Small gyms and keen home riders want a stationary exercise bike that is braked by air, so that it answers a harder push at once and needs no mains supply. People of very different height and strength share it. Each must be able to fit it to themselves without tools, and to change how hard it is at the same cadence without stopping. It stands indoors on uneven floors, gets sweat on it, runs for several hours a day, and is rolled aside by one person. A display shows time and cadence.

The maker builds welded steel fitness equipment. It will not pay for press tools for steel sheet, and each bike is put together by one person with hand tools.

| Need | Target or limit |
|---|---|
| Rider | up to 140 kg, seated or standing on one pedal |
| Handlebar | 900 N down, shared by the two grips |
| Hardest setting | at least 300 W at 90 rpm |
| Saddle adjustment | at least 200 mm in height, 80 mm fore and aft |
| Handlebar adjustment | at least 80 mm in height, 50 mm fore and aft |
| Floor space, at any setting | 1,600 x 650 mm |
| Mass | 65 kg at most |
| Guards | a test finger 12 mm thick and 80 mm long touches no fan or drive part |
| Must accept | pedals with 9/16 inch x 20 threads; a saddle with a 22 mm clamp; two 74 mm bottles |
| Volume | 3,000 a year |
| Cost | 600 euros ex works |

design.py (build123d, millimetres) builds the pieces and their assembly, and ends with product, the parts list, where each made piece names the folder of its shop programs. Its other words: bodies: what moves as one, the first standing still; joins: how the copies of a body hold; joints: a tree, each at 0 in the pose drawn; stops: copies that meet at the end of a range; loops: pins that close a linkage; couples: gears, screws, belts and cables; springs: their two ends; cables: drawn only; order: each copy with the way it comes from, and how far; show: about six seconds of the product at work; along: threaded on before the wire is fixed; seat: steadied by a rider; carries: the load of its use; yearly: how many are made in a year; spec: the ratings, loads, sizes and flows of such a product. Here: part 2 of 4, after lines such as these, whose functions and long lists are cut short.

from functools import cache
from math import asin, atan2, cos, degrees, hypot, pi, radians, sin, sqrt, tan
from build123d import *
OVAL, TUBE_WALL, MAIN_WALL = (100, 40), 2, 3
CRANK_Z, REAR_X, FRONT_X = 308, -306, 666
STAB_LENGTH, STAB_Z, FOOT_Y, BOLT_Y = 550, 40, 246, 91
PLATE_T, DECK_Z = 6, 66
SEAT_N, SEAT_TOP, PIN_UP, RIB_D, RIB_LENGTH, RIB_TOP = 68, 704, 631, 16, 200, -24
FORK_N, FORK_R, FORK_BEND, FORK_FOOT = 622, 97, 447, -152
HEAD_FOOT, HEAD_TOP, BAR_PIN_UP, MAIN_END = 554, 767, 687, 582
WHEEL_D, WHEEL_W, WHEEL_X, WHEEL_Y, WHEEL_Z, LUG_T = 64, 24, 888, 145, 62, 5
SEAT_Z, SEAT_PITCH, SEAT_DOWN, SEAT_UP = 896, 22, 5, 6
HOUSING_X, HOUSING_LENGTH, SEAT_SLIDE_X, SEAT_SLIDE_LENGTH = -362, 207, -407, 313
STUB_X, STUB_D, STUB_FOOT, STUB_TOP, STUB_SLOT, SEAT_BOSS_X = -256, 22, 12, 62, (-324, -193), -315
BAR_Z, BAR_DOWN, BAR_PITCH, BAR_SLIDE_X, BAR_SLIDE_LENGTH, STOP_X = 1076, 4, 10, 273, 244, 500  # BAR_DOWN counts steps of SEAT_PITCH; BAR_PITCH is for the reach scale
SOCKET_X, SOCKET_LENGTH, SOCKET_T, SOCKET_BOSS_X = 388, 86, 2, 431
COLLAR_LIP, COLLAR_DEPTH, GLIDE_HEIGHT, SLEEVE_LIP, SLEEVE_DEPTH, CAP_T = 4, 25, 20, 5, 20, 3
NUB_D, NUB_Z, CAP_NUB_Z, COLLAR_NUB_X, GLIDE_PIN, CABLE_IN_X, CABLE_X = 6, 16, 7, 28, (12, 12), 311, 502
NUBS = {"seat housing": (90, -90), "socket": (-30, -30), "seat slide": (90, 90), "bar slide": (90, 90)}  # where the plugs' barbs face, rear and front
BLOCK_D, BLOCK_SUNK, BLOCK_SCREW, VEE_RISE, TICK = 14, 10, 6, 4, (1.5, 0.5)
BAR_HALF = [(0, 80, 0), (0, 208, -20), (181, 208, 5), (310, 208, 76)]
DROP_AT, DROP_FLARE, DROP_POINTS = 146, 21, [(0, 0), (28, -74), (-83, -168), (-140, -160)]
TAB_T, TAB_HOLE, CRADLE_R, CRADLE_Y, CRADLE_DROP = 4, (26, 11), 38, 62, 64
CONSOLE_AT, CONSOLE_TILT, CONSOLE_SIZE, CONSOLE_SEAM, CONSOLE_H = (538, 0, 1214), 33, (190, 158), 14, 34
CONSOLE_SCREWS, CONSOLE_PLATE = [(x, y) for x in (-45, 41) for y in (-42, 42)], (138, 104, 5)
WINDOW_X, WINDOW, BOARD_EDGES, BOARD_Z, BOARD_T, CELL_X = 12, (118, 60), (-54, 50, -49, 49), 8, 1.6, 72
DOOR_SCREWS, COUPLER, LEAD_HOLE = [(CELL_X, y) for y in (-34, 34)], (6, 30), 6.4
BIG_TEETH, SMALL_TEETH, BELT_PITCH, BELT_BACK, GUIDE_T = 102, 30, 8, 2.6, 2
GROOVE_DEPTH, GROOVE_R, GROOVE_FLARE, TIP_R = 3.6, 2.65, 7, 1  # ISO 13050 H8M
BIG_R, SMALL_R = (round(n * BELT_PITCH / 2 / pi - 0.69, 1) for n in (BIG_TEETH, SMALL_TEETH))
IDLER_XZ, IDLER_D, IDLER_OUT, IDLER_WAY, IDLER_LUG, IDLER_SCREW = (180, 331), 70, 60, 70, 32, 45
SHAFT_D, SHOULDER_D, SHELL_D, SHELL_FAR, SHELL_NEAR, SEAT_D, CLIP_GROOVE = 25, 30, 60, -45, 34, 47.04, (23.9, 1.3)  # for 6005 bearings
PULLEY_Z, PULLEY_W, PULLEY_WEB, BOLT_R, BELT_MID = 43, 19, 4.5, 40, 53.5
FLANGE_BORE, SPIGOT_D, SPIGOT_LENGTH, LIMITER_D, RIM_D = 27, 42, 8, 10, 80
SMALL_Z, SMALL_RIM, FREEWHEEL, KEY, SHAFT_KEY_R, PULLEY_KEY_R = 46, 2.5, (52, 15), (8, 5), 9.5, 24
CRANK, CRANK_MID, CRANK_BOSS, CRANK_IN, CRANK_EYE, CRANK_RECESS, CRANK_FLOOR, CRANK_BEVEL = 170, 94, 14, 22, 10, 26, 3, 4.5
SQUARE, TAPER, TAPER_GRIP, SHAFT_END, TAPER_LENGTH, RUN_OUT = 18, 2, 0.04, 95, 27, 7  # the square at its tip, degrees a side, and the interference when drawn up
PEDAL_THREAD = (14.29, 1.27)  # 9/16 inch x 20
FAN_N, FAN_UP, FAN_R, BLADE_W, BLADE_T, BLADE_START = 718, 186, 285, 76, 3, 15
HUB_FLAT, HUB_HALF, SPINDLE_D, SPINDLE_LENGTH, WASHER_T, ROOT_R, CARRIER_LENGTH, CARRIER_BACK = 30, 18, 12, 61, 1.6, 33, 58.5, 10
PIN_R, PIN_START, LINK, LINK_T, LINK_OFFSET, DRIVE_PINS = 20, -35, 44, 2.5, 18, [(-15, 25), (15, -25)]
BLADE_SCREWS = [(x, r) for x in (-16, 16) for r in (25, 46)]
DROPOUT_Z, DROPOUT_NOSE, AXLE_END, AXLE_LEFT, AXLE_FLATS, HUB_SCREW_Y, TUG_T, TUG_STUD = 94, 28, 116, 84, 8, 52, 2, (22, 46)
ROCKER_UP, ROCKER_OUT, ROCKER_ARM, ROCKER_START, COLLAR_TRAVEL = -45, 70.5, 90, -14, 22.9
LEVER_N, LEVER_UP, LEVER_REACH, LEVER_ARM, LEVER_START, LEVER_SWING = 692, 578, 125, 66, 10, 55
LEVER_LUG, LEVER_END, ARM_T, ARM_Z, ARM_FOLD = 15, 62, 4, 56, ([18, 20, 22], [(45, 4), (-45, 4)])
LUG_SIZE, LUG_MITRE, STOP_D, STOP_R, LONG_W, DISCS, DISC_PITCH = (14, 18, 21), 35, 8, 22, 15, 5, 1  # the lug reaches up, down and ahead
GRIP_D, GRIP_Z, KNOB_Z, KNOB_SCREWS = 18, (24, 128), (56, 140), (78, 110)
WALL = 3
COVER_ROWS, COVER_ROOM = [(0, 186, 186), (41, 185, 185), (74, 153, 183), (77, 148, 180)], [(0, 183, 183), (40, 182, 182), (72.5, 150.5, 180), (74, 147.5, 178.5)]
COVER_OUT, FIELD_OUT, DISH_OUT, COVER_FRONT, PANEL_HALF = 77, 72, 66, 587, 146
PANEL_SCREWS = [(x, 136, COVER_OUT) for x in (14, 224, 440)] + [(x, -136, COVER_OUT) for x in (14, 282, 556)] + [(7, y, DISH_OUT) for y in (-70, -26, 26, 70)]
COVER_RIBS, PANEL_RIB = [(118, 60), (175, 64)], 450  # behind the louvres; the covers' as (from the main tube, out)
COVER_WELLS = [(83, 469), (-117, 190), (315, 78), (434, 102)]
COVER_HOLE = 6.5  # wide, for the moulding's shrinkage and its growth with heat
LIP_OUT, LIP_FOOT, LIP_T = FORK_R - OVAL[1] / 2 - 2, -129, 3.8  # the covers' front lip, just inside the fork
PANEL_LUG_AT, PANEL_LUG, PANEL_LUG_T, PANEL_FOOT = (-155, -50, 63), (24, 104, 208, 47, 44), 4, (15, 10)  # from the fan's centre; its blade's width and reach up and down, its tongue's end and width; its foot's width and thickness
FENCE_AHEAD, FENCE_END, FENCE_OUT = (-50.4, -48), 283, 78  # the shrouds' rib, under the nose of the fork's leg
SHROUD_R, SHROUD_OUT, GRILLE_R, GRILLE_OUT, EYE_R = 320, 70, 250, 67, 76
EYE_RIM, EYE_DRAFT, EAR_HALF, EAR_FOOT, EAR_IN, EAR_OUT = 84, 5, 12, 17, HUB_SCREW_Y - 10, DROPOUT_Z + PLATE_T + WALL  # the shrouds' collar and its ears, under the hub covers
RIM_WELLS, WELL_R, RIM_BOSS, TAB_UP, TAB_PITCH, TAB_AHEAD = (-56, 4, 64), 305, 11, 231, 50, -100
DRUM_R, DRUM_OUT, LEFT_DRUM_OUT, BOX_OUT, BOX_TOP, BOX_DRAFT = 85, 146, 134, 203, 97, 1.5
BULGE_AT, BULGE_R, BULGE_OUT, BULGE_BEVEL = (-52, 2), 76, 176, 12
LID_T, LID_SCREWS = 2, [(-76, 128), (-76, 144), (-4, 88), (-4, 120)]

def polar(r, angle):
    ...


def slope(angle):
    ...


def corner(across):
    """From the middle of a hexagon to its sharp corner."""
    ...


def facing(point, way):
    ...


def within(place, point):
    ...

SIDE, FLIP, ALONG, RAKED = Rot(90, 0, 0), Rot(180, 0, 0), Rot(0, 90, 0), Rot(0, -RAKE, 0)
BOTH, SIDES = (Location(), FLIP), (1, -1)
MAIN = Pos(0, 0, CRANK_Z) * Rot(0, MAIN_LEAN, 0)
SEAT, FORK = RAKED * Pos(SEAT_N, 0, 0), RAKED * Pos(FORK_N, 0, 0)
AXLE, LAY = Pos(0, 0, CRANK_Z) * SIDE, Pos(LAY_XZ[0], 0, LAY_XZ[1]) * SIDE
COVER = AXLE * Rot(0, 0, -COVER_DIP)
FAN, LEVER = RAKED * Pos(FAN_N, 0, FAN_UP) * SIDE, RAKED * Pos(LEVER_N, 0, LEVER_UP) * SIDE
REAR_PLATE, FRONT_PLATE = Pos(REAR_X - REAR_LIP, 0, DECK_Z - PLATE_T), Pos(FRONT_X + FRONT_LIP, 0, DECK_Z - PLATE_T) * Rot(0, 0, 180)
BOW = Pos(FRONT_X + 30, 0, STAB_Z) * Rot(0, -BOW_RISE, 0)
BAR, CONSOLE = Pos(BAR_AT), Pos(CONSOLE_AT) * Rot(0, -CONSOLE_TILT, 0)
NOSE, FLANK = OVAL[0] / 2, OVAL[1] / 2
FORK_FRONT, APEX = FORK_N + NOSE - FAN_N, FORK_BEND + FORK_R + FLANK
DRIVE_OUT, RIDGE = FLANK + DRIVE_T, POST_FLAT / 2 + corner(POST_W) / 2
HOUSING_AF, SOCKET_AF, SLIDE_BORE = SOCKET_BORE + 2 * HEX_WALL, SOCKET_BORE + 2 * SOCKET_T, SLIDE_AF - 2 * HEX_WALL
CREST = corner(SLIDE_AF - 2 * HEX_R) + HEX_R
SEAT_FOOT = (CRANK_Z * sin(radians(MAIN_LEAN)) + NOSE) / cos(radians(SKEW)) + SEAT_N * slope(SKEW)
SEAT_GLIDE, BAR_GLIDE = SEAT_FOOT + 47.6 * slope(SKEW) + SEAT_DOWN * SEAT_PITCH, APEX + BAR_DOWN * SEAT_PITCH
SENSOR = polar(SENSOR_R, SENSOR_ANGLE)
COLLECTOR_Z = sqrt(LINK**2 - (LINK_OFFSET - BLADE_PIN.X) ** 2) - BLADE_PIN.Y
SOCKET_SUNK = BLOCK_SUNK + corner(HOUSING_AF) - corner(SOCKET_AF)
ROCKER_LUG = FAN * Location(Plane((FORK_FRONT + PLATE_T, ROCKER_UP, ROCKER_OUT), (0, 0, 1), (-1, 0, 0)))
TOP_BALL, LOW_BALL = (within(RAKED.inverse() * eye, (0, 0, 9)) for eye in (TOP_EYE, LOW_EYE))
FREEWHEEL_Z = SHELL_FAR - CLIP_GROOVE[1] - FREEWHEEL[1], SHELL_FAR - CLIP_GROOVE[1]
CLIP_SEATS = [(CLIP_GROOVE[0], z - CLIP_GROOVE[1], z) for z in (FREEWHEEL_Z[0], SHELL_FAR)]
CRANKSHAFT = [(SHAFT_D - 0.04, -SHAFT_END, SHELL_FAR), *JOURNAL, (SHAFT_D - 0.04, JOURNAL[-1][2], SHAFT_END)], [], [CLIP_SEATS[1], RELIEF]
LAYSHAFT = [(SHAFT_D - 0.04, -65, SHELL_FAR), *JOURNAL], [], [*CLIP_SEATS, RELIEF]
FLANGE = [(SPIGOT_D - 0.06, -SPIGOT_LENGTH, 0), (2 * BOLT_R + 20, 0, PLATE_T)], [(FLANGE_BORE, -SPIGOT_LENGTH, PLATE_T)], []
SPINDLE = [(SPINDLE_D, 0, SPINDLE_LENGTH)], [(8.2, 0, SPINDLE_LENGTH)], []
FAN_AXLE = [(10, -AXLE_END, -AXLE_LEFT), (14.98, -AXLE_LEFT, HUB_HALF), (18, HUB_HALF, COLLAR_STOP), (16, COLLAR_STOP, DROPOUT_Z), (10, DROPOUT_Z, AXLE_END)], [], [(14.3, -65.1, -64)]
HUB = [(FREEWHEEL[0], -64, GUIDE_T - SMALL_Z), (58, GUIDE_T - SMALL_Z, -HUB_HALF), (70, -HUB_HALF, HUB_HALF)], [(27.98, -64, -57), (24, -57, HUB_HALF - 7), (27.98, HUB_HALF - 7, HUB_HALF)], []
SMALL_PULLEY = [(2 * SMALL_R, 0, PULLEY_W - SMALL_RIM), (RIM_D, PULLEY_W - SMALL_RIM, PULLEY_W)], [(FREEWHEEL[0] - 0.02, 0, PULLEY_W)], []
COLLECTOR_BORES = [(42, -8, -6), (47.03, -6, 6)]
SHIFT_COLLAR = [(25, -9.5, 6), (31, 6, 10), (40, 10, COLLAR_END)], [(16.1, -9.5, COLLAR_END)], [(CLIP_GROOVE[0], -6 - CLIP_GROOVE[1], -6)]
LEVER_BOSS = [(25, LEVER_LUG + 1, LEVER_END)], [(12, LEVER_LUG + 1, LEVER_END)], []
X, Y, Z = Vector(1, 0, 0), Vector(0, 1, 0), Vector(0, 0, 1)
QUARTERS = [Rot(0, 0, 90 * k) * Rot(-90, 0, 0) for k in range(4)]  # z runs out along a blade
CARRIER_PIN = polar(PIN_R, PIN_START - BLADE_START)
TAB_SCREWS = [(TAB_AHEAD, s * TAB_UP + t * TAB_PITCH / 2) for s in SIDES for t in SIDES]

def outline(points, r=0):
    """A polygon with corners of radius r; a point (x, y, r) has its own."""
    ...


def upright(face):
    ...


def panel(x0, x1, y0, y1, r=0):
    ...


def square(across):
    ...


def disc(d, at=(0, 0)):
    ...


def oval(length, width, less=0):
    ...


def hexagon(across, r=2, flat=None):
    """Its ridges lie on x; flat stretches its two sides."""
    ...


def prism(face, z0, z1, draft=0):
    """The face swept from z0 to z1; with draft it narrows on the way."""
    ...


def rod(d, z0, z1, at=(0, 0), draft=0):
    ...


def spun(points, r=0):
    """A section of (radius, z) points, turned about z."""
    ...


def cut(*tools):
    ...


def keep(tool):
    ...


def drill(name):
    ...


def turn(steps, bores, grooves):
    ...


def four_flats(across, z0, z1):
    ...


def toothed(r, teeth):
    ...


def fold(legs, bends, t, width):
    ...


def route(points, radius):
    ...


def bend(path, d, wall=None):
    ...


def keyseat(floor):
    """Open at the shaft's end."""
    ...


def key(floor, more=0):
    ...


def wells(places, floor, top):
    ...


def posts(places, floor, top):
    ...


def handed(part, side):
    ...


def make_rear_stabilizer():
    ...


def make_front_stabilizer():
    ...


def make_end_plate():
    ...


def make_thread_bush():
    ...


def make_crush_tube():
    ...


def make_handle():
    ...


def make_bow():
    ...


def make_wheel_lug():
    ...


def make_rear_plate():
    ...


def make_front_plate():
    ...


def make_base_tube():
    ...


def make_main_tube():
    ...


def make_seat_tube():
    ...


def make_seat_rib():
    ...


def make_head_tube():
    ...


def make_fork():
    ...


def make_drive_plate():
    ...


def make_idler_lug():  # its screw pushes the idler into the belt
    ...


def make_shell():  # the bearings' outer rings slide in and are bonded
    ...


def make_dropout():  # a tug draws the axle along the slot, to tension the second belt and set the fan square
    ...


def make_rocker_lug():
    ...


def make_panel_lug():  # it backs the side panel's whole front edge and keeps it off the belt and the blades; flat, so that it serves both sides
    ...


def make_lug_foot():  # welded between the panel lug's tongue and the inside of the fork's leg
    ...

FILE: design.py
def cradle_body(wall=0):
    """All that lies under the holder's upper face, or under its lower one."""
    x, y = TAB_HOLE
    with BuildPart() as p:
        add(prism(panel(-33 - 4 * wall, 110, -112, 112), -CRADLE_DROP - CRADLE_R - 8, -CRADLE_DROP - wall, 1))
        for s in SIDES:  # for 74 mm bottles, which stand against a low wall
            with BuildPart(mode=Mode.SUBTRACT):
                add(Pos(0, s * CRADLE_Y, 2 - CRADLE_DROP) * ALONG * rod(2 * (CRADLE_R + wall), -48, 120))
                if not wall:
                    cut(prism(panel(-50, -29, -130, 130), -CRADLE_DROP - 50, -CRADLE_DROP - 14, 1))
        add(prism(panel(x - 13 + wall, x + 13 - wall, wall - 22, 22 - wall, 7 - wall), -CRADLE_DROP - wall - 1, -wall, 1.5))
    return p.part


def make_bottle_holder():
    x, y = TAB_HOLE
    with BuildPart() as p:
        add(cradle_body())
        cut(cradle_body(WALL))
        keep(prism(outline([(-40, -CRADLE_Y - 29), (104, -CRADLE_Y - 34, 14), (104, CRADLE_Y + 34, 14), (-40, CRADLE_Y + 29)]), -CRADLE_DROP - CRADLE_R - 4, 1, 1))
        add([rod(9.6, -1, -14, (x, s * y), 1) for s in SIDES])
        cut(*[rod(3.8, -14, 0, (x, s * y), 0.5) for s in SIDES], *[Pos(40, s * CRADLE_Y) * prism(oval(92, 13), -CRADLE_DROP - 50, -CRADLE_DROP) for s in SIDES])
    return p.part


# Console

def console_plan(wall, r=8):
    return panel(wall - CONSOLE_SIZE[0] / 2, CONSOLE_SIZE[0] / 2 - wall, wall - CONSOLE_SIZE[1] / 2, CONSOLE_SIZE[1] / 2 - wall, r - wall)


def console_back_body(wall=0):
    return prism(console_plan(wall), CONSOLE_SEAM, wall, 10)


def make_console_back():
    with BuildPart() as p:
        add(console_back_body())
        cut(console_back_body(2.5))
        add([rod(9, 1, BOARD_Z, at, 1) for at in CONSOLE_SCREWS] + [rod(7, 1, 9, at, 1) for at in DOOR_SCREWS])
        cut(rod(8, 0, 3), *[rod(4.5, 0, BOARD_Z, at) for at in CONSOLE_SCREWS], *[rod(2.2, 0, 9, at) for at in DOOR_SCREWS])
        cut(prism(panel(CELL_X - 15, CELL_X + 15, -25.5, 25.5, 0.5), 0, 3))
    return p.part


def make_cell_door():
    with BuildPart() as p:
        add(prism(panel(CELL_X - 18, CELL_X + 18, -40, 40, 4), -LID_T, 0))
        cut(*[rod(3.4, -LID_T, 0, at) for at in DOOR_SCREWS])
    return p.part


LEDGE_TILT = 28
KEYPAD = Pos(-78, 0, 38.5) * Rot(0, -LEDGE_TILT, 0)


def console_front_body(wall=0):
    with BuildPart() as p:
        add(prism(console_plan(wall), CONSOLE_SEAM, CONSOLE_H - wall, 2))
        chamfer(p.faces().sort_by(Axis.Z)[-1].edges(), 5.5 - 0.7 * wall)
        with BuildPart():  # the ledge that a tablet stands on
            add(prism(panel(wall - 94, -62 - wall, wall - 75, 75 - wall, 4 - wall), CONSOLE_SEAM + 6, 50, 2))
            split(bisect_by=Plane(KEYPAD).offset(-wall), keep=Keep.BOTTOM)
    return p.part


def usb_notch():
    return prism(panel(-100, -90, -6.1, 6.1), CONSOLE_SEAM, CONSOLE_SEAM + 4.1, 1)


def make_console_front():
    with BuildPart() as p:
        add(console_front_body())
        add([prism(panel(-65.5, -62.2, *sorted((s * 22, s * 72))), CONSOLE_H - 1, 50, 2) for s in SIDES])
        cut(console_front_body(2.5), prism(panel(WINDOW_X - WINDOW[0] / 2, WINDOW_X + WINDOW[0] / 2, -WINDOW[1] / 2, WINDOW[1] / 2, 1), CONSOLE_H - 3, CONSOLE_H))
        add([rod(9, CONSOLE_H - 1, BOARD_Z + BOARD_T, at, 1) for at in CONSOLE_SCREWS])
        cut(*[rod(3.35, BOARD_Z, CONSOLE_H - 2.5, at, 0.5) for at in CONSOLE_SCREWS], KEYPAD * prism(panel(-1, 1, -6, 6), -4, 1), usb_notch())
    return p.part


def make_board():
    with BuildPart() as p:
        add(prism(panel(*BOARD_EDGES), 0, BOARD_T))
        cut(rod(LEAD_HOLE, 0, BOARD_T), *[rod(4.5, 0, BOARD_T, at) for at in CONSOLE_SCREWS])
    return p.part


# Drive

TAPER_FLAT = Rot(0, -90, 0) * Pos(SHAFT_END, SQUARE / 2) * Rot(0, 0, -TAPER)  # x runs along the flat to the shaft's tip, y out of it


def make_crankshaft():  # each end is a tapered square, whose flats run out in a radius
    flat = TAPER_FLAT * Pos(0, RUN_OUT) * prism(oval(2 * (TAPER_LENGTH + RUN_OUT), 2 * RUN_OUT), -SHAFT_D, SHAFT_D)
    with BuildPart() as p:
        turn(*CRANKSHAFT)
        for k in range(4):
            cut(*[end * Rot(0, 0, 90 * k) * flat for end in BOTH])
        drill("crankshaft")
    return p.part


def make_layshaft():
    with BuildPart() as p:
        turn(*LAYSHAFT)
        extrude(keyseat(SHAFT_KEY_R), 6, mode=Mode.SUBTRACT)
    return p.part


def make_flange():  # it sits against the shaft's shoulder, is welded at the end of its spigot, and centres the pulley
    with BuildPart() as p:
        turn(*FLANGE)
        drill("flange")
    return p.part

def make_large_pulley():  # ISO 13050 H8M grooves
    root = BIG_R - GROOVE_DEPTH
    with BuildPart() as p:
        add(prism(toothed(BIG_R, BIG_TEETH), 2.5, PULLEY_W, 0.5))
        add(rod(2 * BIG_R + 9, 0, 2.5))
        cut(rod(2 * root - 5, PULLEY_W, PULLEY_WEB, draft=1))
        add([Rot(0, 0, 30 * k + 15) * prism(panel(30, root - 2, -1.4, 1.4), PULLEY_WEB - 1, PULLEY_WEB + 3.5, 1) for k in range(12)])
        cut(rod(SPIGOT_D, 0, PULLEY_WEB), rod(10.2, 0, 2.5, SENSOR), *[rod(LIMITER_D, 0, PULLEY_WEB, polar(BOLT_R, 60 * k)) for k in range(6)])
    return p.part


def make_small_pulley():  # ISO 13050 H8M grooves
    with BuildPart() as p:
        turn(*SMALL_PULLEY)
        cut(prism(Face(disc(2 * RIM_D).wire(), [toothed(SMALL_R, SMALL_TEETH).wire()]), 0, PULLEY_W - SMALL_RIM))
        cut(prism(panel(0, PULLEY_KEY_R + KEY[1] + 0.1, -KEY[0] / 2, KEY[0] / 2), 0, PULLEY_W))
        drill("small pulley")
    return p.part


def make_belt_guide():  # keeps the second belt off the blades
    return ring(FREEWHEEL[0] + 0.3, RIM_D, GUIDE_T)


def make_idler_spacer():
    with BuildPart() as p:
        add(rod(16, DRIVE_OUT, PULLEY_Z))
        cut(rod(9, DRIVE_OUT, PULLEY_Z))
    return p.part


@cache
def crank_forging():
    arm = outline([(-17, 0), (-10.5, -120, 200), (-13, -CRANK), (13, -CRANK), (10.5, -120, 200), (17, 0)])
    flanks = lambda lump: [e for e in lump.edges() if abs((e @ 0 - e @ 1).Z) < 0.01 and min(abs(e.center().X), e.center().Z) > 1]
    inner, outer = prism(arm, 0, -7, 7), prism(arm, 0, 7, 7)
    outer = outer.chamfer(CRANK_BEVEL, None, flanks(outer))
    with BuildPart() as p:
        add([inner.fillet(2.5, inner.edges().group_by(Axis.Z)[0]), outer.fillet(2.5, flanks(outer))])
        for s, boss in zip(SIDES, (CRANK_BOSS, CRANK_IN)):
            for lump in (rod(42, 0, s * boss, draft=7), rod(31, 0, s * CRANK_EYE, (0, -CRANK), 7)):
                add(lump.fillet(2.5, lump.edges().group_by(Axis.Z)[-1 if s > 0 else 0]))
        fillet([e for e in edges() if abs(e.center().X) + abs(abs(e.center().Z) - 7) < 0.01], 2.5)
    return p.part


def taper_width(z):
    return SQUARE - TAPER_GRIP + 2 * (SHAFT_END - CRANK_MID - z) * slope(TAPER)

def make_right_crank():  # its bolt wedges it on the shaft's taper; 9/16 inch x 20 pedal thread
    with BuildPart() as p:
        add(crank_forging())
        cut(rod(CRANK_RECESS, CRANK_FLOOR, CRANK_BOSS), prism(square(taper_width(-CRANK_IN)), -CRANK_IN, CRANK_FLOOR, TAPER), rod(PEDAL_THREAD[0], -CRANK_EYE, CRANK_EYE, (0, -CRANK)))
    return p.part


def make_left_crank():  # 9/16 inch x 20 left-hand pedal thread
    return make_right_crank()


# Fan

AXLE_ENDS = [(1, DROPOUT_Z), (-1, AXLE_LEFT)]


def make_fan_axle():  # on the left a nut runs out to the dropout, whatever the fork's width
    with BuildPart() as p:
        turn(*FAN_AXLE)
        cut(*[prism(panel(-9, 9, *sorted((s * AXLE_FLATS / 2, s * 9))), t * shoulder, t * AXLE_END) for s in SIDES for t, shoulder in AXLE_ENDS])
        cut(*[end * spun([(0, AXLE_END - 3.5), (3.5 * slope(30), AXLE_END), (0, AXLE_END)]) for end in BOTH])  # centre holes
    return p.part


def make_hub():  # seats for 6902 bearings
    with BuildPart() as p:
        turn(*HUB)
        four_flats(2 * HUB_FLAT, -HUB_HALF, HUB_HALF)
        extrude(keyseat(PULLEY_KEY_R), 6, mode=Mode.SUBTRACT)
        drill("hub")
    return p.part


def make_spindle():  # a bolt clamps it to the hub between two washers
    with BuildPart() as p:
        turn(*SPINDLE)
    return p.part


def make_collector():  # seat for a 6005 bearing; it slides on the hub's drive pins
    with BuildPart() as p:
        add(prism(square(2 * HUB_FLAT), -8, 6))
        cut(*[rod(*bore) for bore in COLLECTOR_BORES])
        drill("collector")
    return p.part


def make_shift_collar():
    with BuildPart() as p:
        turn(*SHIFT_COLLAR)
        drill("shift collar")
    return p.part


def carrier_section():
    with BuildSketch() as s:
        Circle(CARRIER_BACK)
        add([panel(-22, 22, CARRIER_BACK - 6, CARRIER_BACK, 1), Pos(CARRIER_PIN / 2) * Rot(0, 0, PIN_START - BLADE_START) * oval(PIN_R + 11, 11)])
    return upright(s.face())


def make_carrier():
    with BuildPart() as p:
        add(prism(carrier_section(), 0, CARRIER_LENGTH))
        drill("carrier")
    return p.part


def make_blade():
    half = [(22, ROOT_R + 15, 3), (22, 90, 10), (BLADE_W / 2, 115, 10), (BLADE_W / 2, FAN_R, 10)]
    with BuildPart() as p:
        add(prism(outline(half + [(-x, y, r) for x, y, r in half[::-1]]), 0, BLADE_T))
        cut(*[rod(5.3, 0, BLADE_T, (x, ROOT_R + r)) for x, r in BLADE_SCREWS])
    return p.part


def make_link():
    with BuildPart() as p:
        add(Pos(LINK / 2, 0) * prism(oval(LINK + 12, 12), 0, LINK_T))
        drill("link")
    return p.part


def make_rocker():
    pin = 1 - ROCKER_UP
    with BuildPart() as p:
        add(prism(outline([(-11, -11, 10), (ROCKER_ARM + 11, -11, 10), (ROCKER_ARM + 11, 11, 10), (10, 11, 5), (10, pin + 11, 9), (-10, pin + 11, 9)]), 0, PLATE_T))
        cut(Pos(0, pin, 0) * Rot(0, 0, 90) * prism(oval(10.5, 6.5), 0, PLATE_T))  # closed, so that the shift collar can't turn with the fan
        drill("rocker")
    return p.part


# Pitch lever

def rod_path():
    low = LOW_BALL - TOP_BALL
    return route([(0, 0, -24), (0, 0, -123), (low.X, low.Y, -215), low + Z * 24], 30)


def make_pitch_rod():  # M10 at both ends
    with BuildPart() as p:
        bend(rod_path(), 10)
    return p.part


def make_lever_boss():
    with BuildPart() as p:
        turn(*LEVER_BOSS)
    return p.part


def make_long_arm():  # at the lightest setting its lower edge lands on the stop pin, short of the linkage's dead centre
    with BuildPart() as p:
        add(prism(panel(0, LEVER_REACH, -LONG_W / 2, LONG_W / 2), 0, PLATE_T))
        cut(rod(25, 0, PLATE_T), rod(GRIP_D, 0, PLATE_T, (LEVER_REACH, 0)))
    return p.part


def make_short_arm():
    with BuildPart() as p:
        fold(*ARM_FOLD, ARM_T, 22)
        fillet(p.edges().filter_by(Axis.Z).group_by(Axis.X)[-1], 10)
        cut(rod(25, 0, ARM_T, (-5, 0)))
        drill("short arm")
    return p.part


def make_grip_bar():
    with BuildPart() as p:
        add(rod(GRIP_D, *GRIP_Z))
        drill("grip bar")
    return p.part


@cache
def knob_moulding():
    z0, z1 = KNOB_Z
    with BuildPart() as p:
        with BuildSketch(Plane.XZ):
            with BuildLine():
                ThreePointArc((12.5, z0), (17.5, (z0 + z1 - 4) / 2), (12.5, z1 - 4))
                Polyline((12.5, z1 - 4), (9, z1), (0, z1), (0, z0), (12.5, z0))
            make_face()
        revolve()
        cut(rod(GRIP_D + 1.6, z0, GRIP_Z[1], draft=0.5))
    return p.part


def make_knob():
    with BuildPart() as p:
        add(knob_moulding())
        cut(*[Pos(0, 0, z) * Rot(0, -90, 0) * rod(d, out, 20) for z in KNOB_SCREWS for d, out in ((5.5, 5), (11, 12))])
    return p.part


# Covers: the right ones are drawn with z outward, and the left ones mirror them

TO_COVER = COVER.inverse()
COVER_POSTS = [within(TO_COVER, (x, 0, z)) for x, z in COVER_WELLS]


def cover_loop(z, rear, front):
    points = [(0, rear, z), (145, rear, z), (205, front, z), (680, front, z), (680, -front, z), (130, -front, z), (70, -rear, z), (0, -rear, z)]
    return Wire([*Wire.make_polygon(points, False).edges(), Edge.make_three_point_arc(points[-1], (-rear, 0, z), points[0])])


@cache
def cover_body(wall=0):
    """The outside of a side cover with its panel, or with wall the room in it."""
    skirt = outline([(2 * wall - 20, 165), (140 + wall / 3, 48 + wall, 50 - wall), (700, 48 + wall), (700, 220), (2 * wall - 20, 220)])
    with BuildSketch() as crown:  # the web between the main tube and the fork
        with BuildLine():
            ThreePointArc((10 + wall, 24 - wall / 2), (70, 52 - 1.05 * wall), (160, 67 - wall))
            Polyline((160, 67 - wall), (400, 67 - wall), (400, 0), (9.5 + wall, 0), (10 + wall, 24 - wall / 2))
        make_face()
    with BuildPart() as p:
        add(Solid.make_loft([cover_loop(*row) for row in (COVER_ROOM if wall else COVER_ROWS)], ruled=True))
        low = prism(skirt, 0, 50 - wall, 2)
        add(TO_COVER * SIDE * low.fillet(12 - wall, low.edges().group_by(Axis.Z)[-1]))
        with BuildPart():
            add(TO_COVER * MAIN * Rot(0, 0, 180) * prism(upright(crown.face().mirror(Plane.YZ)), 100, 620))
            keep(prism(panel(0, 670, 140, 520), 0, 80))
        cut(Pos(400, 0) * prism(oval(1050 + 2 * wall, 250 + 2 * wall), COVER_OUT + 0.01 - wall * 0.6, FIELD_OUT - wall, 40))
        cut(spun([(0, DISH_OUT - wall), (78 + wall / 3, DISH_OUT - wall), (91 + wall / 3, FIELD_OUT + 1 - wall), (0, FIELD_OUT + 1 - wall)]))
    return p.part


def cover_front():
    return TO_COVER * RAKED * SIDE * prism(outline([(-400, -300), (COVER_FRONT, -300), (COVER_FRONT, 512), (COVER_FRONT - 40, 552), (-400, 900)]), 0, 80, 0.6)


def cover_lip():
    """Shuts the slot between a cover's front edge and the fork, so that no finger reaches the blades."""
    top = FORK_BEND + LIP_OUT
    arch = Plane.YZ * outline([(LIP_FOOT, 0), (top, 0), (top, LIP_OUT, LIP_OUT - 1), (LIP_FOOT, LIP_OUT)])
    wall = prism(panel(COVER_FRONT - LIP_T, COVER_FRONT + LIP_T, LIP_FOOT, top), 0, 80, 0.6)
    return TO_COVER * RAKED * SIDE * (wall & Solid.extrude(arch, X * FORK_N))


def seat_collar(grow):
    return TO_COVER * SEAT * prism(oval(*OVAL, -grow), SEAT_FOOT, SEAT_TOP)


def cover_clearances():
    """Room for the main, seat and base tubes."""
    base = TO_COVER * SIDE * prism(panel(-100, 700, 40, DECK_Z + 1), 0, FLANK + 1, 1)
    return [TO_COVER * MAIN * prism(oval(*OVAL, -1), -300, 640), seat_collar(1), base]


def panel_window(gap):
    return prism(outline([(gap, gap - PANEL_HALF, 3), (700, gap - PANEL_HALF), (700, PANEL_HALF - gap), (gap, PANEL_HALF - gap, 3)]), 50, 80)


def lug_reliefs():
    """Room over the lugs, so that the panel seats on their bosses."""
    return [rod(26, z - WALL - 0.2, COVER_OUT, (x, y)) & panel_window(0) for x, y, z in PANEL_SCREWS]


def louvre(x0, x1, y):
    return Pos((x0 + x1) / 2, y) * prism(oval(x1 - x0, 9), COVER_OUT, 25, 0.8)


def cover_room():
    return cover_body(WALL) - posts(COVER_POSTS, DRIVE_OUT, 80)


@cache
def make_right_cover():
    with BuildPart() as p:
        add([cover_body(), cover_lip()])
        with BuildPart():  # the bead round the seat tube
            add(seat_collar(5))
            keep(rod(2 * COVER_ROWS[0][1] + 8, 0, 30, draft=1.5))
        cut(cover_room())
        cut(panel_window(0), *cover_clearances(), *wells(COVER_POSTS, DRIVE_OUT, 80))
        keep(cover_front())
        for (x, y, z), relief in zip(PANEL_SCREWS, lug_reliefs()):  # lugs under the panel
            to = Vector(-6.5, 0) if z == DISH_OUT else Vector(0, 9.5 if y > 0 else -9.5)
            lug = Pos(Vector(x, y) + to / 2) * Rot(0, 0, 90 * bool(to.Y)) * prism(oval(to.length + 9, 9), z - WALL, z - WALL - 2.2)
            add([lug - relief, rod(7, z - WALL, z - 10, (x, y), 1)])
        cut(*[rod(2.2, z - 11, z, (x, y)) for x, y, z in PANEL_SCREWS], *[rod(COVER_HOLE, DRIVE_OUT, 30, at) for at in COVER_POSTS], rod(36, 50, 80))
        cut(*[louvre(211 + 16.5 * k, 420 - 8.5 * k, 208 + 20 * k) for k in range(8)])
        with BuildPart():  # ribs tie the bars together, so that a finger can't part them
            add([TO_COVER * MAIN * SIDE * prism(panel(x - 1.1, x + 1.1, 100, 620), z + 1, z - 5, 1) for x, z in COVER_RIBS])
            keep(prism(panel(0, 700, 194, 362), 0, 80))
            keep(cover_front())
    return p.part


def make_left_cover():
    return handed(make_right_cover(), -1)


def panel_core():
    """All that the mould's core forms: the louvres too, except over the rib."""
    return cover_body() - prism(panel(PANEL_RIB - 2, PANEL_RIB + 2, -50, 98), FIELD_OUT - 2, COVER_OUT)


@cache
def make_right_panel():
    with BuildPart() as p:
        add(cover_body())
        cut(cover_body(WALL))
        keep(panel_window(0.7))
        keep(cover_front())
        cut(rod(36, 50, 80), *[rod(3.6, 50, 80, (x, y)) for x, y, z in PANEL_SCREWS])
        cut(*[louvre(x0 + a * k, x1 + 13 * k, 84 - 30 * k) for k in range(5) for x0, a, x1 in ((131, 43.5, 320), (343, 13, 466))])
        add(prism(panel(PANEL_RIB - 1.1, PANEL_RIB + 1.1, -50, 98), FIELD_OUT - 2, FIELD_OUT - WALL - 3, 1))
    return p.part


def make_left_panel():
    return handed(make_right_panel(), -1)


RIM_POSTS = [polar(WELL_R, a) for a in RIM_WELLS]
TAB_Z = FORK_R + FLANK


def shroud_body(wall=0):
    r, top, floor = SHROUD_R - wall, SHROUD_OUT - wall, GRILLE_OUT - wall
    return spun([(0, 0), (r, 0), (r - 2, top, 33 - wall), (272 + wall / 2, top), (270 + wall / 2, top - 1.5), (268 + wall / 2, top), (GRILLE_R + 7 + wall / 2, top), (GRILLE_R + wall / 2, floor), (0, floor)])


def shroud_tabs(wall=0):
    """The tabs that wrap the fork's legs, or with wall what lies under them."""
    front, top = FORK_FRONT + WALL + 0.6 - wall, TAB_Z + WALL - wall
    side = outline([(-140, 0 if wall else GRILLE_OUT - 1), (front + 1.5, 0 if wall else GRILLE_OUT - 1), (front, top, 23 - wall), (-140, top)])
    with BuildPart() as p:
        add(SIDE * prism(side, -50, 50))
        keep(prism(panel(-120 - 5 * wall, 0, -43 - wall, 43 + wall, 14), 0, top + 1, 0.8))
    return [Pos(0, s * TAB_UP) * p.part for s in SIDES]


def shroud_fences():
    """They keep fingers out of the nook under the fork's leg, which leads to the eye and to the windows under the tabs."""
    return [prism(panel(*FENCE_AHEAD, *sorted((s * (EYE_R + 0.5), s * FENCE_END))), GRILLE_OUT - 1, FENCE_OUT, 0.7) for s in SIDES]


def shroud_eye(wall=0):
    """The outside of the collar round the eye, or with wall the way through it."""
    r = EYE_R + WALL - wall
    return Pos(-100, 0) * prism(oval(200 + 2 * r, 2 * r), GRILLE_OUT - WALL - 1, EAR_OUT - wall, EYE_DRAFT)


def shroud_collar(side):
    """It stands up inside the hub cover, whose screws clamp its two ears to the dropout. On the right it runs on to the fences, behind the rod's slot."""
    rear, floor = FENCE_AHEAD[1] if side > 0 else -EAR_FOOT - 2, GRILLE_OUT - 1
    profile = outline([(rear - 1, floor), (DRUM_R, floor), (DRUM_R, EYE_RIM), (EAR_FOOT, EYE_RIM), (EAR_HALF, EAR_OUT), (-EAR_HALF, EAR_OUT), (-EAR_FOOT, EYE_RIM), (rear, EYE_RIM)])
    with BuildPart() as p:
        add(shroud_eye())
        keep(SIDE * prism(profile, -DRUM_R, DRUM_R))
        cut(shroud_eye(WALL), prism(square(2 * EAR_IN), DROPOUT_Z, EAR_OUT), *[rod(COVER_HOLE, DROPOUT_Z, EAR_OUT, at) for at in HUB_POSTS])
    return p.part


def shroud_openings():
    """The open rear, and the eye through which the axle's plates and the pitch control pass."""
    rear = outline([(-400, -400), (COVER_FRONT + 2 - FAN_N, -400), (COVER_FRONT + 2 - FAN_N, 400), (-400, 400)])
    return [prism(rear, 80, 0, 0.8), shroud_eye(WALL)]


@cache
def shroud_shell():
    grille = [Vector(24 * i + 12 * (j % 2), 10.5 * j) for i in range(-2, 11) for j in range(-23, 24)]
    grille = [at for at in grille if at.X > FORK_FRONT + (15 if abs(abs(at.Y) - TAB_UP) < 48 else 6) and all(DRUM_R + 4 < (at + X * dx).length < GRILLE_R - 5 for dx in (-6, 6))]
    slot, vent = prism(oval(18, 6), GRILLE_OUT - 4, GRILLE_OUT + 1), Pos(310, 0) * prism(oval(58, 8), SHROUD_OUT + 1, 12, 0.7)
    with BuildPart() as p:
        add([shroud_body(), *shroud_tabs(), *shroud_fences()])
        cut(shroud_body(WALL), *shroud_tabs(WALL), *shroud_openings())
        cut(*[rod(4.6, TAB_Z - 1, TAB_Z + 4, at) for at in TAB_SCREWS])
        cut(*[Rot(0, 0, a) * vent for a in range(-96, 97, 4) if a not in RIM_WELLS], *[Pos(at) * slot for at in grille])
    return p.part


def shroud_rooms(side):
    return [shroud_body(WALL) - posts(RIM_POSTS, RIM_BOSS * (side < 0), SHROUD_OUT), *shroud_tabs(WALL), shroud_eye(WALL)]


def shroud_moulding(side):
    floor = RIM_BOSS * (side < 0)  # on the left the posts end in bosses for the screws
    with BuildPart() as p:
        with BuildPart():
            add(posts(RIM_POSTS, floor, SHROUD_OUT) + [rod(9.5, floor + 1, 0, at, 1) for at in RIM_POSTS])
            keep(shroud_body(1))
        add([shroud_shell(), shroud_collar(side)])
        cut(*wells(RIM_POSTS, floor, SHROUD_OUT), *[rod(4.6 if side > 0 else 3.3, 0, floor + 5, at) for at in RIM_POSTS])
    return p.part


def make_right_shroud():
    return shroud_moulding(1)


def make_left_shroud():
    return handed(shroud_moulding(-1), -1)


HUB_POSTS, HUB_RIM, HUB_FLOOR = [(0, s * HUB_SCREW_Y) for s in SIDES], SHROUD_OUT + 1, EAR_OUT


def capped(face, top, wall, r):
    lump = prism(face, HUB_RIM, top - wall, BOX_DRAFT)
    return lump.fillet(r - wall, lump.edges().group_by(Axis.Z)[-1])

@cache
def hub_cover_body(side, wall=0):
    with BuildPart() as p:
        add(capped(disc(2 * (DRUM_R - wall)), DRUM_OUT if side > 0 else LEFT_DRUM_OUT, wall, 9))
        if side > 0:  # the box over the rocker, the flat for its lid, and the bulge behind it
            with BuildPart():
                add(prism(panel(wall - 98, -15 - wall, wall - 107, BOX_TOP - wall), HUB_RIM, BOX_OUT - wall, BOX_DRAFT))
                split(bisect_by=Plane((0, 35, BOX_OUT), z_dir=(0, 1, 2)).offset(-wall), keep=Keep.BOTTOM)
                fillet([e for e in edges() if e.center().Z > HUB_RIM + 1], 8 - wall)
            add(capped(panel(-50, 14 - wall, 40, BOX_TOP - wall, 10 - wall), DRUM_OUT - 4, wall, 6))
            with BuildPart():
                add(rod(2 * (BULGE_R - wall), HUB_RIM, BULGE_OUT - wall, BULGE_AT, BOX_DRAFT))
                chamfer(edges().sort_by(Axis.Z)[-1], BULGE_BEVEL - 0.6 * wall)
                keep(prism(panel(-200, -40 - wall, -100, 100), HUB_RIM, BOX_OUT))
    return p.part


def hub_cover_clearances(side):
    """Room for the fork's leg, and the slot that the pitch rod swings in."""
    leg = prism(panel(-200, FORK_FRONT + 1.5, -200, 200), HUB_RIM, TAB_Z + 1, 1)
    return [leg, prism(panel(-59, -25, 70, 130), HUB_RIM, 174, 1)] if side > 0 else [leg]


def hub_cover_room(side):
    return hub_cover_body(side, WALL) - posts(HUB_POSTS, HUB_FLOOR, DRUM_OUT)


def hub_cover_moulding(side):
    with BuildPart() as p:
        add(hub_cover_body(side))
        cut(hub_cover_room(side), *hub_cover_clearances(side))
        cut(*wells(HUB_POSTS, HUB_FLOOR, DRUM_OUT), *[rod(5.5, HUB_FLOOR, HUB_FLOOR + 5, at) for at in HUB_POSTS])
    return p.part


def make_right_hub_cover():
    with BuildPart() as p:
        add(hub_cover_moulding(1))
        drill("right hub cover")
    return p.part


def make_left_hub_cover():
    return handed(hub_cover_moulding(-1), -1)


def make_lid():
    corners = [(-86, 120), (-44, 120), (-44, 78), (4, 78), (4, 130), (-30, 130), (-62, 142), (-62, 152), (-86, 152)]
    with BuildPart() as p:
        add(prism(outline([(x, HUB_RIM - z) for x, z in corners], 2), 0, LID_T))
        cut(*[rod(4.5, 0, LID_T, (x, HUB_RIM - z)) for x, z in LID_SCREWS])
    return p.part


# Bought parts

def ring(bore, d, length, z=0):
    with BuildPart() as p:
        add(rod(d, z, z + length))
        cut(rod(bore, z, z + length))
    return p.part


def screw(d, length, head, height, tip=0.0):
    with BuildPart() as p:
        add(spun([(0, -length), (d / 2 - max(0.4 * tip, 0.3), -length), (d / 2, max(tip, 0.3) - length), (d / 2, 0), (head / 2, 0), (head / 2, height / 3), (head / 3.5, height), (0, height)]))
        cut(prism(hexagon(0.6 * d, 0), height / 2, height))
    return p.part


def nut(d, across, height):
    with BuildPart() as p:
        add(prism(hexagon(across, 0), 0, height))
        cut(rod(d, 0, height))
    return p.part


def stack(*lengths, bore=0):
    """A round part of lengths (diameter, from, to)."""
    with BuildPart() as p:
        add([rod(*length) for length in lengths])
        if bore:
            cut(rod(bore, -200, 200))
    return p.part


def circlip(groove, d, t):
    with BuildPart() as p:
        add(ring(groove, d, t))
        cut(prism(panel(0, d, -2, 2), 0, t))
    return p.part


def make_foot():
    with BuildPart() as p:
        add([spun([(0, 0), (25, 0, 2), (26, 16, 1), (0, 16)]), prism(hexagon(17, 0), 16, 20), rod(8, 20, 40)])
    return p.part

def make_wheel():
    with BuildPart() as p:
        add(spun([(6.1, -10), (17, -10), (18, -WHEEL_W / 2), (WHEEL_D / 2, -WHEEL_W / 2, 11.9), (WHEEL_D / 2, WHEEL_W / 2, 11.9), (18, WHEEL_W / 2), (17, 10), (6.1, 10)]))
    return p.part


def make_pedal():
    plan = [(-20, 9), (20, 9), (44, 22), (44, 90), (20, 104), (-20, 104), (-44, 90), (-44, 22)]
    with BuildPart() as p:
        add(SIDE * prism(outline(plan, 4), -12, 12))
        cut(*[SIDE * prism(outline([(s * 13, a), (s * 36, b), (s * 36, c), (s * 13, d)], 2), -12, 12) for s in SIDES for a, b, c, d in ((16, 27, 52, 52), (60, 60, 85, 96))])
        cut(*[prism(panel(*sorted((s * 16, s * 36)), -7, 7, 1), 0, 110) for s in SIDES], ALONG * prism(panel(-84, -28, -7, 7, 1), 40, 50), ALONG * prism(panel(-84, -28, -7, 7, 1), -50, -40))
        add(rod(22, 96, 106))
        cut(rod(12.1, 0, 95.1))
    return p.part


def make_clamp_lever():
    with BuildPart() as p:
        add([rod(16, 0, 20), prism(hexagon(17, 0), 20, 28), spun([(0, 28), (11, 28, 1), (11.5, 46, 2), (6, 46), (6, 49, 1), (0, 49)])])
        with BuildPart():
            add(SIDE * prism(outline([(0, 35), (40, 37), (42, 34), (84, 37, 2), (86, 45, 2), (0, 45)]), -9, 9))
            keep(prism(outline([(0, -9), (90, -6), (90, 6), (0, 9)]), 30, 50))
    return p.part


def make_t_knob():
    with BuildPart() as p:
        add([prism(outline([(-18, 0, 60), (-10, -31, 6), (10, -31, 6), (18, 0, 60), (10, 31, 6), (-10, 31, 6)]), 26, 14, 12), rod(20, 0, 14)])
        cut(rod(10, 0, 18), rod(13, 25.5, 26))
    return p.part


def make_rod_eye():
    with BuildPart() as p:
        add([rod(28, -5.25, 5.25), SIDE * stack((11, 12, 22), (15, 22, 36)), SIDE * prism(hexagon(17, 0), 36, 43)])
        cut(Solid.make_sphere(9.55), SIDE * rod(10, 21, 43))
    return p.part


def make_rod_ball():
    with BuildPart() as p:
        Sphere(9.5)
        keep(ring(10, 30, 14, -7))
    return p.part


SADDLE_ROWS = [(-84, 58, 30, 16, 18), (-76, 78, 48, 4, 20), (-50, 98, 58, -6, 24), (-14, 103, 57, -14, 26), (22, 84, 54, 2, 26), (62, 48, 52, 18, 26), (110, 32, 54, 18, 26), (170, 26, 51, 14, 22), (200, 22, 42, 11, 18), (213, 13, 27, 11, 15)]


def make_saddle():
    """Rows: along, half width, crown, lower edge, underside."""
    with BuildPart() as p:
        sections = []
        for x, w, top, edge, under in SADDLE_ROWS:
            half = [(w, edge), (0.96 * w, edge + 0.45 * (top - edge)), (0.72 * w, top - 0.12 * (top - edge)), (0.35 * w, top)]
            over = Edge.make_spline([Vector(x, y, z) for y, z in [*half, (0, top - w / 40), *[(-y, z) for y, z in half[::-1]]]], parameters=list(range(9)))
            sections.append(Wire([over, Edge.make_three_point_arc((x, -w, edge), (x, 0, under), (x, w, edge))]))
        add(Solid.make_loft(sections))
        for s in SIDES:
            bend(route([(-62, s * 34, 28), (-40, s * 20, 0), (40, s * 20, 0), (130, s * 6, 32)], 12), 7)
    return p.part


def make_saddle_clamp():
    with BuildPart() as p:
        add([rod(28, -20, 9, (16, 0)), Pos(-4, 0, -9) * SIDE * stack((32, -25, -14), (14, -14, 14), (32, 14, 25), (8, -34, 34))])
        add([Pos(-4, 0, -9) * SIDE * prism(hexagon(13, 0), s * 25, s * 31) for s in SIDES])
        cut(rod(STUB_D - 0.06, -20, 6, (16, 0)), *[Pos(0, s * 20, 0) * ALONG * rod(7, -30, 30) for s in SIDES])
    return p.part


def belt(wheels, width):
    """A band round wheels (x, z, radius), clockwise."""
    sides = []
    for grow in (BELT_BACK, 0):
        runs = []
        for (x0, z0, r0), (x1, z1, r1) in zip(wheels, wheels[1:] + wheels[:1]):
            way = degrees(atan2(z1 - z0, x1 - x0) + asin((r1 - r0) / hypot(x1 - x0, z1 - z0)))
            runs.append((Vector(x0, z0) + polar(r0 + grow, way + 90), Vector(x1, z1) + polar(r1 + grow, way + 90)))
        sides.append(Wire([e for (a, b), (c, _) in zip(runs, runs[1:] + runs[:1]) for e in (Edge.make_line(a, b), Edge.make_tangent_arc(b, b - a, c))]))
    with BuildPart() as p:
        add(prism(Face(sides[0]), -width / 2, width / 2))
        cut(prism(Face(sides[1]), -width / 2, width / 2))
    return p.part


def make_idler():
    with BuildPart() as p:
        add(ring(12.1, IDLER_D, 18, PULLEY_Z + 1.5))
        cut(rod(22, PULLEY_Z, PULLEY_Z + 3.5), rod(22, IDLER_OUT - 1.5, IDLER_OUT + 5))
    return p.part


def make_tug():
    with BuildPart() as p:
        add([rod(22, 0, TUG_T), prism(panel(0, TUG_STUD[0], -6, 6), 0, TUG_T), prism(panel(10, TUG_STUD[0], -3.5, 3.5), -PLATE_T, 0), Pos(0, 0, -PLATE_T / 2) * ALONG * rod(6, *TUG_STUD)])
        cut(rod(10.2, 0, TUG_T))
    return p.part


def make_usb_socket():
    with BuildPart() as p:
        add([prism(panel(x0, x1, -y, y), 0, z) for x0, x1, y, z in ((-1, -0.1, 9, 5), (-0.1, 2.8, 6, 4), (2.8, 10, 9, 5))])
        cut(Pos(0, 0, 2) * ALONG * Rot(0, 0, 90) * prism(oval(8.4, 2.6), -1, 6))
    return p.part


def make_freewheel():
    with BuildPart() as p:
        add(ring(SHAFT_D, *FREEWHEEL, FREEWHEEL_Z[0]))
        cut(key(SHAFT_KEY_R, 0.1), key(PULLEY_KEY_R))
    return p.part


def make_cell_holder():
    with BuildPart() as p:
        add(prism(panel(-16, 16, -28.5, 28.5, 1), 0, 15))
        cut(*[tool for s in SIDES for tool in (Pos(s * 7.5, 0, 8.5) * SIDE * rod(14.6, -25.15, 25.15), Pos(s * 7.5, 0) * prism(panel(-7.3, 7.3, -25.15, 25.15), 8.5, 15))])
    return p.part


# Where the pieces stand
STABS = [Pos(x, 0, STAB_Z) * SIDE for x in (REAR_X, FRONT_X)]
WHEELS = [Pos(WHEEL_X, 0, WHEEL_Z) * SIDE * side for side in BOTH]
FEET = [Pos(x, s * FOOT_Y, 0) for x in (REAR_X, FRONT_X) for s in SIDES]
PINS = [tube * Pos(-NOSE, 0, up) * Rot(0, -90, 0) for tube, up in ((SEAT, PIN_UP), (FORK, BAR_PIN_UP))]
HOUSING, SEAT_SLIDE = Pos(HOUSING_X, 0, SEAT_Z) * ALONG, Pos(SEAT_SLIDE_X, 0, SEAT_Z) * ALONG
SOCKET, BAR_SLIDE = Pos(SOCKET_X, 0, BAR_Z) * ALONG, Pos(BAR_SLIDE_X, 0, BAR_Z) * ALONG
BOSSES = [Pos(SEAT_BOSS_X, 0, SEAT_Z) * FLIP * Pos(0, 0, corner(HOUSING_AF)), Pos(SOCKET_BOSS_X, 0, BAR_Z) * Rot(-120, 0, 0) * Pos(0, 0, corner(SOCKET_AF))]
CLAMPS = [boss * Pos(0, 0, sunk) for boss, sunk in zip(BOSSES, (BLOCK_SUNK, SOCKET_SUNK))]
SADDLE = Pos(STUB_X - 16, 0, SEAT_Z + STUB_TOP - 6)
RUNS = [(Vector(BAR_HALF[1][0], -s * BAR_HALF[1][1], BAR_HALF[1][2]), (Vector(BAR_HALF[2]) - Vector(BAR_HALF[1])).normalized()) for s in SIDES]
DROPS = [BAR * Location(Plane(at + way * DROP_AT, way, -Y)) * Rot(-s * DROP_FLARE, 0, 0) for s, (at, way) in zip(SIDES, RUNS)]
HORN_WAY, DROP_WAY = Vector(BAR_HALF[3]) - Vector(BAR_HALF[2]), Vector(DROP_POINTS[-1]) - Vector(DROP_POINTS[-2])
BAR_ENDS = [BAR * facing((BAR_HALF[3][0], s * BAR_HALF[3][1], BAR_HALF[3][2]), HORN_WAY) for s in SIDES] + [drop * facing(DROP_POINTS[-1], DROP_WAY) for drop in DROPS]
SHAFTS, IDLER = [AXLE, LAY * FLIP], Pos(IDLER_XZ[0], 0, IDLER_XZ[1]) * SIDE
IDLER_PUSH = IDLER * Pos(0, 0, DRIVE_OUT + 9) * Rot(0, 0, IDLER_WAY + 90) * SIDE
PULLEY_BOLTS = [shaft * Pos(polar(BOLT_R, 60 * k) + Z * (PULLEY_Z + PULLEY_WEB)) for shaft in SHAFTS for k in range(6)]
TUGS = [FAN * side * Pos(0, 0, DROPOUT_Z + PLATE_T) for side in BOTH]
TUG_NUTS = [tug * Pos(DROPOUT_NOSE, 0, -PLATE_T / 2) * ALONG for tug in TUGS]
COUPLERS = [FORK * Pos(0, 0, BAR_GLIDE + 60), CONSOLE * Pos(0, 0, -12 - COUPLER[1])]
CRANKS = [AXLE * side * Pos(0, 0, CRANK_MID) for side in BOTH]
CLIPS = [shaft * Pos(0, 0, z + 0.05) for shaft, (_, z, _) in ((AXLE, CLIP_SEATS[1]), (SHAFTS[1], CLIP_SEATS[1]), (SHAFTS[1], CLIP_SEATS[0]), (FAN * Pos(0, 0, COLLECTOR_Z), SHIFT_COLLAR[2][0]))]
CABLE_BUSHES = [MAIN * Pos(NOSE, 0, 60) * ALONG, Pos(CABLE_X, 0, BAR_Z + CREST), CONSOLE * FLIP, Pos(CABLE_IN_X, 0, BAR_Z - corner(SLIDE_BORE) + 5.5 * slope(30))]
PEDALS = [crank * Pos(0, -CRANK, CRANK_EYE) for crank in CRANKS]
ROTOR = FAN * Rot(0, 0, 45)
SMALL_PULLEYS = [LAY * Pos(0, 0, SMALL_Z), ROTOR * FLIP * Pos(0, 0, SMALL_Z)]
ARMS = [ROTOR * q for q in QUARTERS]
CARRIERS = [arm * Pos(0, 0, ROOT_R) * Rot(0, 0, BLADE_START) for arm in ARMS]
LINK_END = Vector(LINK_OFFSET, -COLLECTOR_Z)
FAN_BEARINGS, SHAFT_BEARINGS = [FAN * Pos(0, 0, z) for z in (HUB_HALF - 7, -64)], [shaft * end for shaft in SHAFTS for end in (Pos(0, 0, SHELL_NEAR - 12), Pos(0, 0, SHELL_FAR + 12) * FLIP)]
ROD_ENDS = [RAKED * Pos(TOP_BALL) * SIDE, RAKED * Location(Plane(LOW_BALL, Y, -X))]
GRIP = LEVER * Pos(LEVER_REACH, 0, 0) * Rot(0, 0, -15)


def plugged(name, tube, length):
    rear, front = NUBS[name]
    return [tube * Rot(0, 0, rear - 90) * FLIP, tube * Pos(0, 0, length) * Rot(0, 0, front + 90)]


def outward(place, x, y, z, side):
    return place * Pos(x, y, side * z) * BOTH[side < 0]


if __name__ == "__main__":
    m5, short_m5, m8, panel_screw = screw(5, 12, 9.5, 3.7), screw(5, 8, 9.5, 3.7), screw(8, 20, 14, 4.4), screw(2.9, 9.5, 5.5, 2.4, 2.3)
    bush, blade, link, carrier = stack((20, 0, 1), (SPINDLE_D + 2, -11, 0), bore=SPINDLE_D + 0.05), make_blade(), make_link(), make_carrier()
    washer, disc_spring = ring(8.4, 16, WASHER_T), spun([(10, -0.675), (10, 0.125), (5.1, 0.675), (5.1, -0.125)])
    pedal_spindle, spring_pin = stack((PEDAL_THREAD[0], -14, 0), (18, 0, 8.9), (12, 8.9, 95)), ring(3.5, 6, 35, -17.5)
    assembly = Compound(children=[
        STABS[0] * make_rear_stabilizer(),  # Rear stabilizer-1
        STABS[1] * make_front_stabilizer(),  # Front stabilizer-1
        *[stab * side * Pos(0, 0, STAB_LENGTH / 2) * make_end_plate() for stab in STABS for side in BOTH],  # End plate
        *[place * make_thread_bush() for place in [foot * Pos(0, 0, STAB_Z - FLANK) for foot in FEET] + [Pos(REAR_X, s * BOLT_Y, STAB_Z + FLANK) * FLIP for s in SIDES]],  # Thread bush
        *[Pos(FRONT_X, s * BOLT_Y, STAB_Z - FLANK) * make_crush_tube() for s in SIDES],  # Crush tube
        Pos(REAR_X, 0, STAB_Z) * Rot(0, 0, 180) * make_handle(),  # Handle-1
        BOW * make_bow(),  # Bow-1
        *[WHEELS[0] * Pos(0, 0, z) * make_wheel_lug() for z in (WHEEL_Y - LUG_T, -WHEEL_Y)],  # Wheel lug
        *[foot * make_foot() for foot in FEET],  # Foot
        *[wheel * Pos(0, 0, WHEEL_Y + 14) * make_wheel() for wheel in WHEELS],  # Wheel
        *[wheel * Pos(0, 0, WHEEL_Y) * stack((16, 0, 3.9), (12.1, 3.9, 24.1), (16, 24.1, 28), bore=8.1) for wheel in WHEELS],  # Wheel hub
        *[wheel * Pos(0, 0, WHEEL_Y + 28) * screw(8, 45, 14, 4.4) for wheel in WHEELS],  # Wheel bolt
        *[place * FLIP * nut(8, 13, 9.2) for place in [wheel * Pos(0, 0, WHEEL_Y - LUG_T) for wheel in WHEELS] + [IDLER * Pos(0, 0, FLANK)]],  # Locknut M8
        *[Pos(REAR_X, s * BOLT_Y, DECK_Z) * washer for s in SIDES],  # Washer M8
        *[Pos(REAR_X, s * BOLT_Y, DECK_Z + WASHER_T) * m8 for s in SIDES],  # Rear bolt
        *[Pos(FRONT_X, s * BOLT_Y, STAB_Z - FLANK) * FLIP * screw(8, 55, 14, 4.4) for s in SIDES],  # Front bolt
        *[Pos(FRONT_X, s * BOLT_Y, DECK_Z) * nut(8, 13, 6.8) for s in SIDES],  # Front nut
        REAR_PLATE * make_rear_plate(),  # Rear plate-1
        FRONT_PLATE * make_front_plate(),  # Front plate-1
        Pos(0, 0, DECK_Z - 10) * ALONG * make_base_tube(),  # Base tube-1
        MAIN * make_main_tube(),  # Main tube-1
        SEAT * make_seat_tube(),  # Seat tube-1
        SEAT * Pos(NOSE + RIB_D / 2, 0, SEAT_TOP + COLLAR_LIP + RIB_TOP) * make_seat_rib(),  # Seat rib-1
        FORK * make_fork(),  # Fork-1
        FORK * make_head_tube(),  # Head tube-1
        *[SIDE * Pos(0, 0, z) * make_drive_plate() for z in (FLANK, -DRIVE_OUT)],  # Drive plate
        IDLER_PUSH * Pos(0, 0, IDLER_LUG) * make_idler_lug(),  # Idler lug-1
        *[shaft * make_shell() for shaft in SHAFTS],  # Shell
        *[FAN * Pos(0, 0, z) * make_dropout() for z in (DROPOUT_Z, -DROPOUT_Z - PLATE_T)],  # Dropout

        *[FAN * Pos(*PANEL_LUG_AT[:2], z) * make_panel_lug() for z in (PANEL_LUG_AT[2], -PANEL_LUG_AT[2] - PANEL_LUG_T)],  # Panel lug
        *[FAN * Pos(*PANEL_LUG_AT[:2], z) * make_lug_foot() for z in (PANEL_LUG_AT[2] + PANEL_LUG_T, FLANK - FORK_R)],  # Lug foot
        ROCKER_LUG * make_rocker_lug(),  # Rocker lug-1
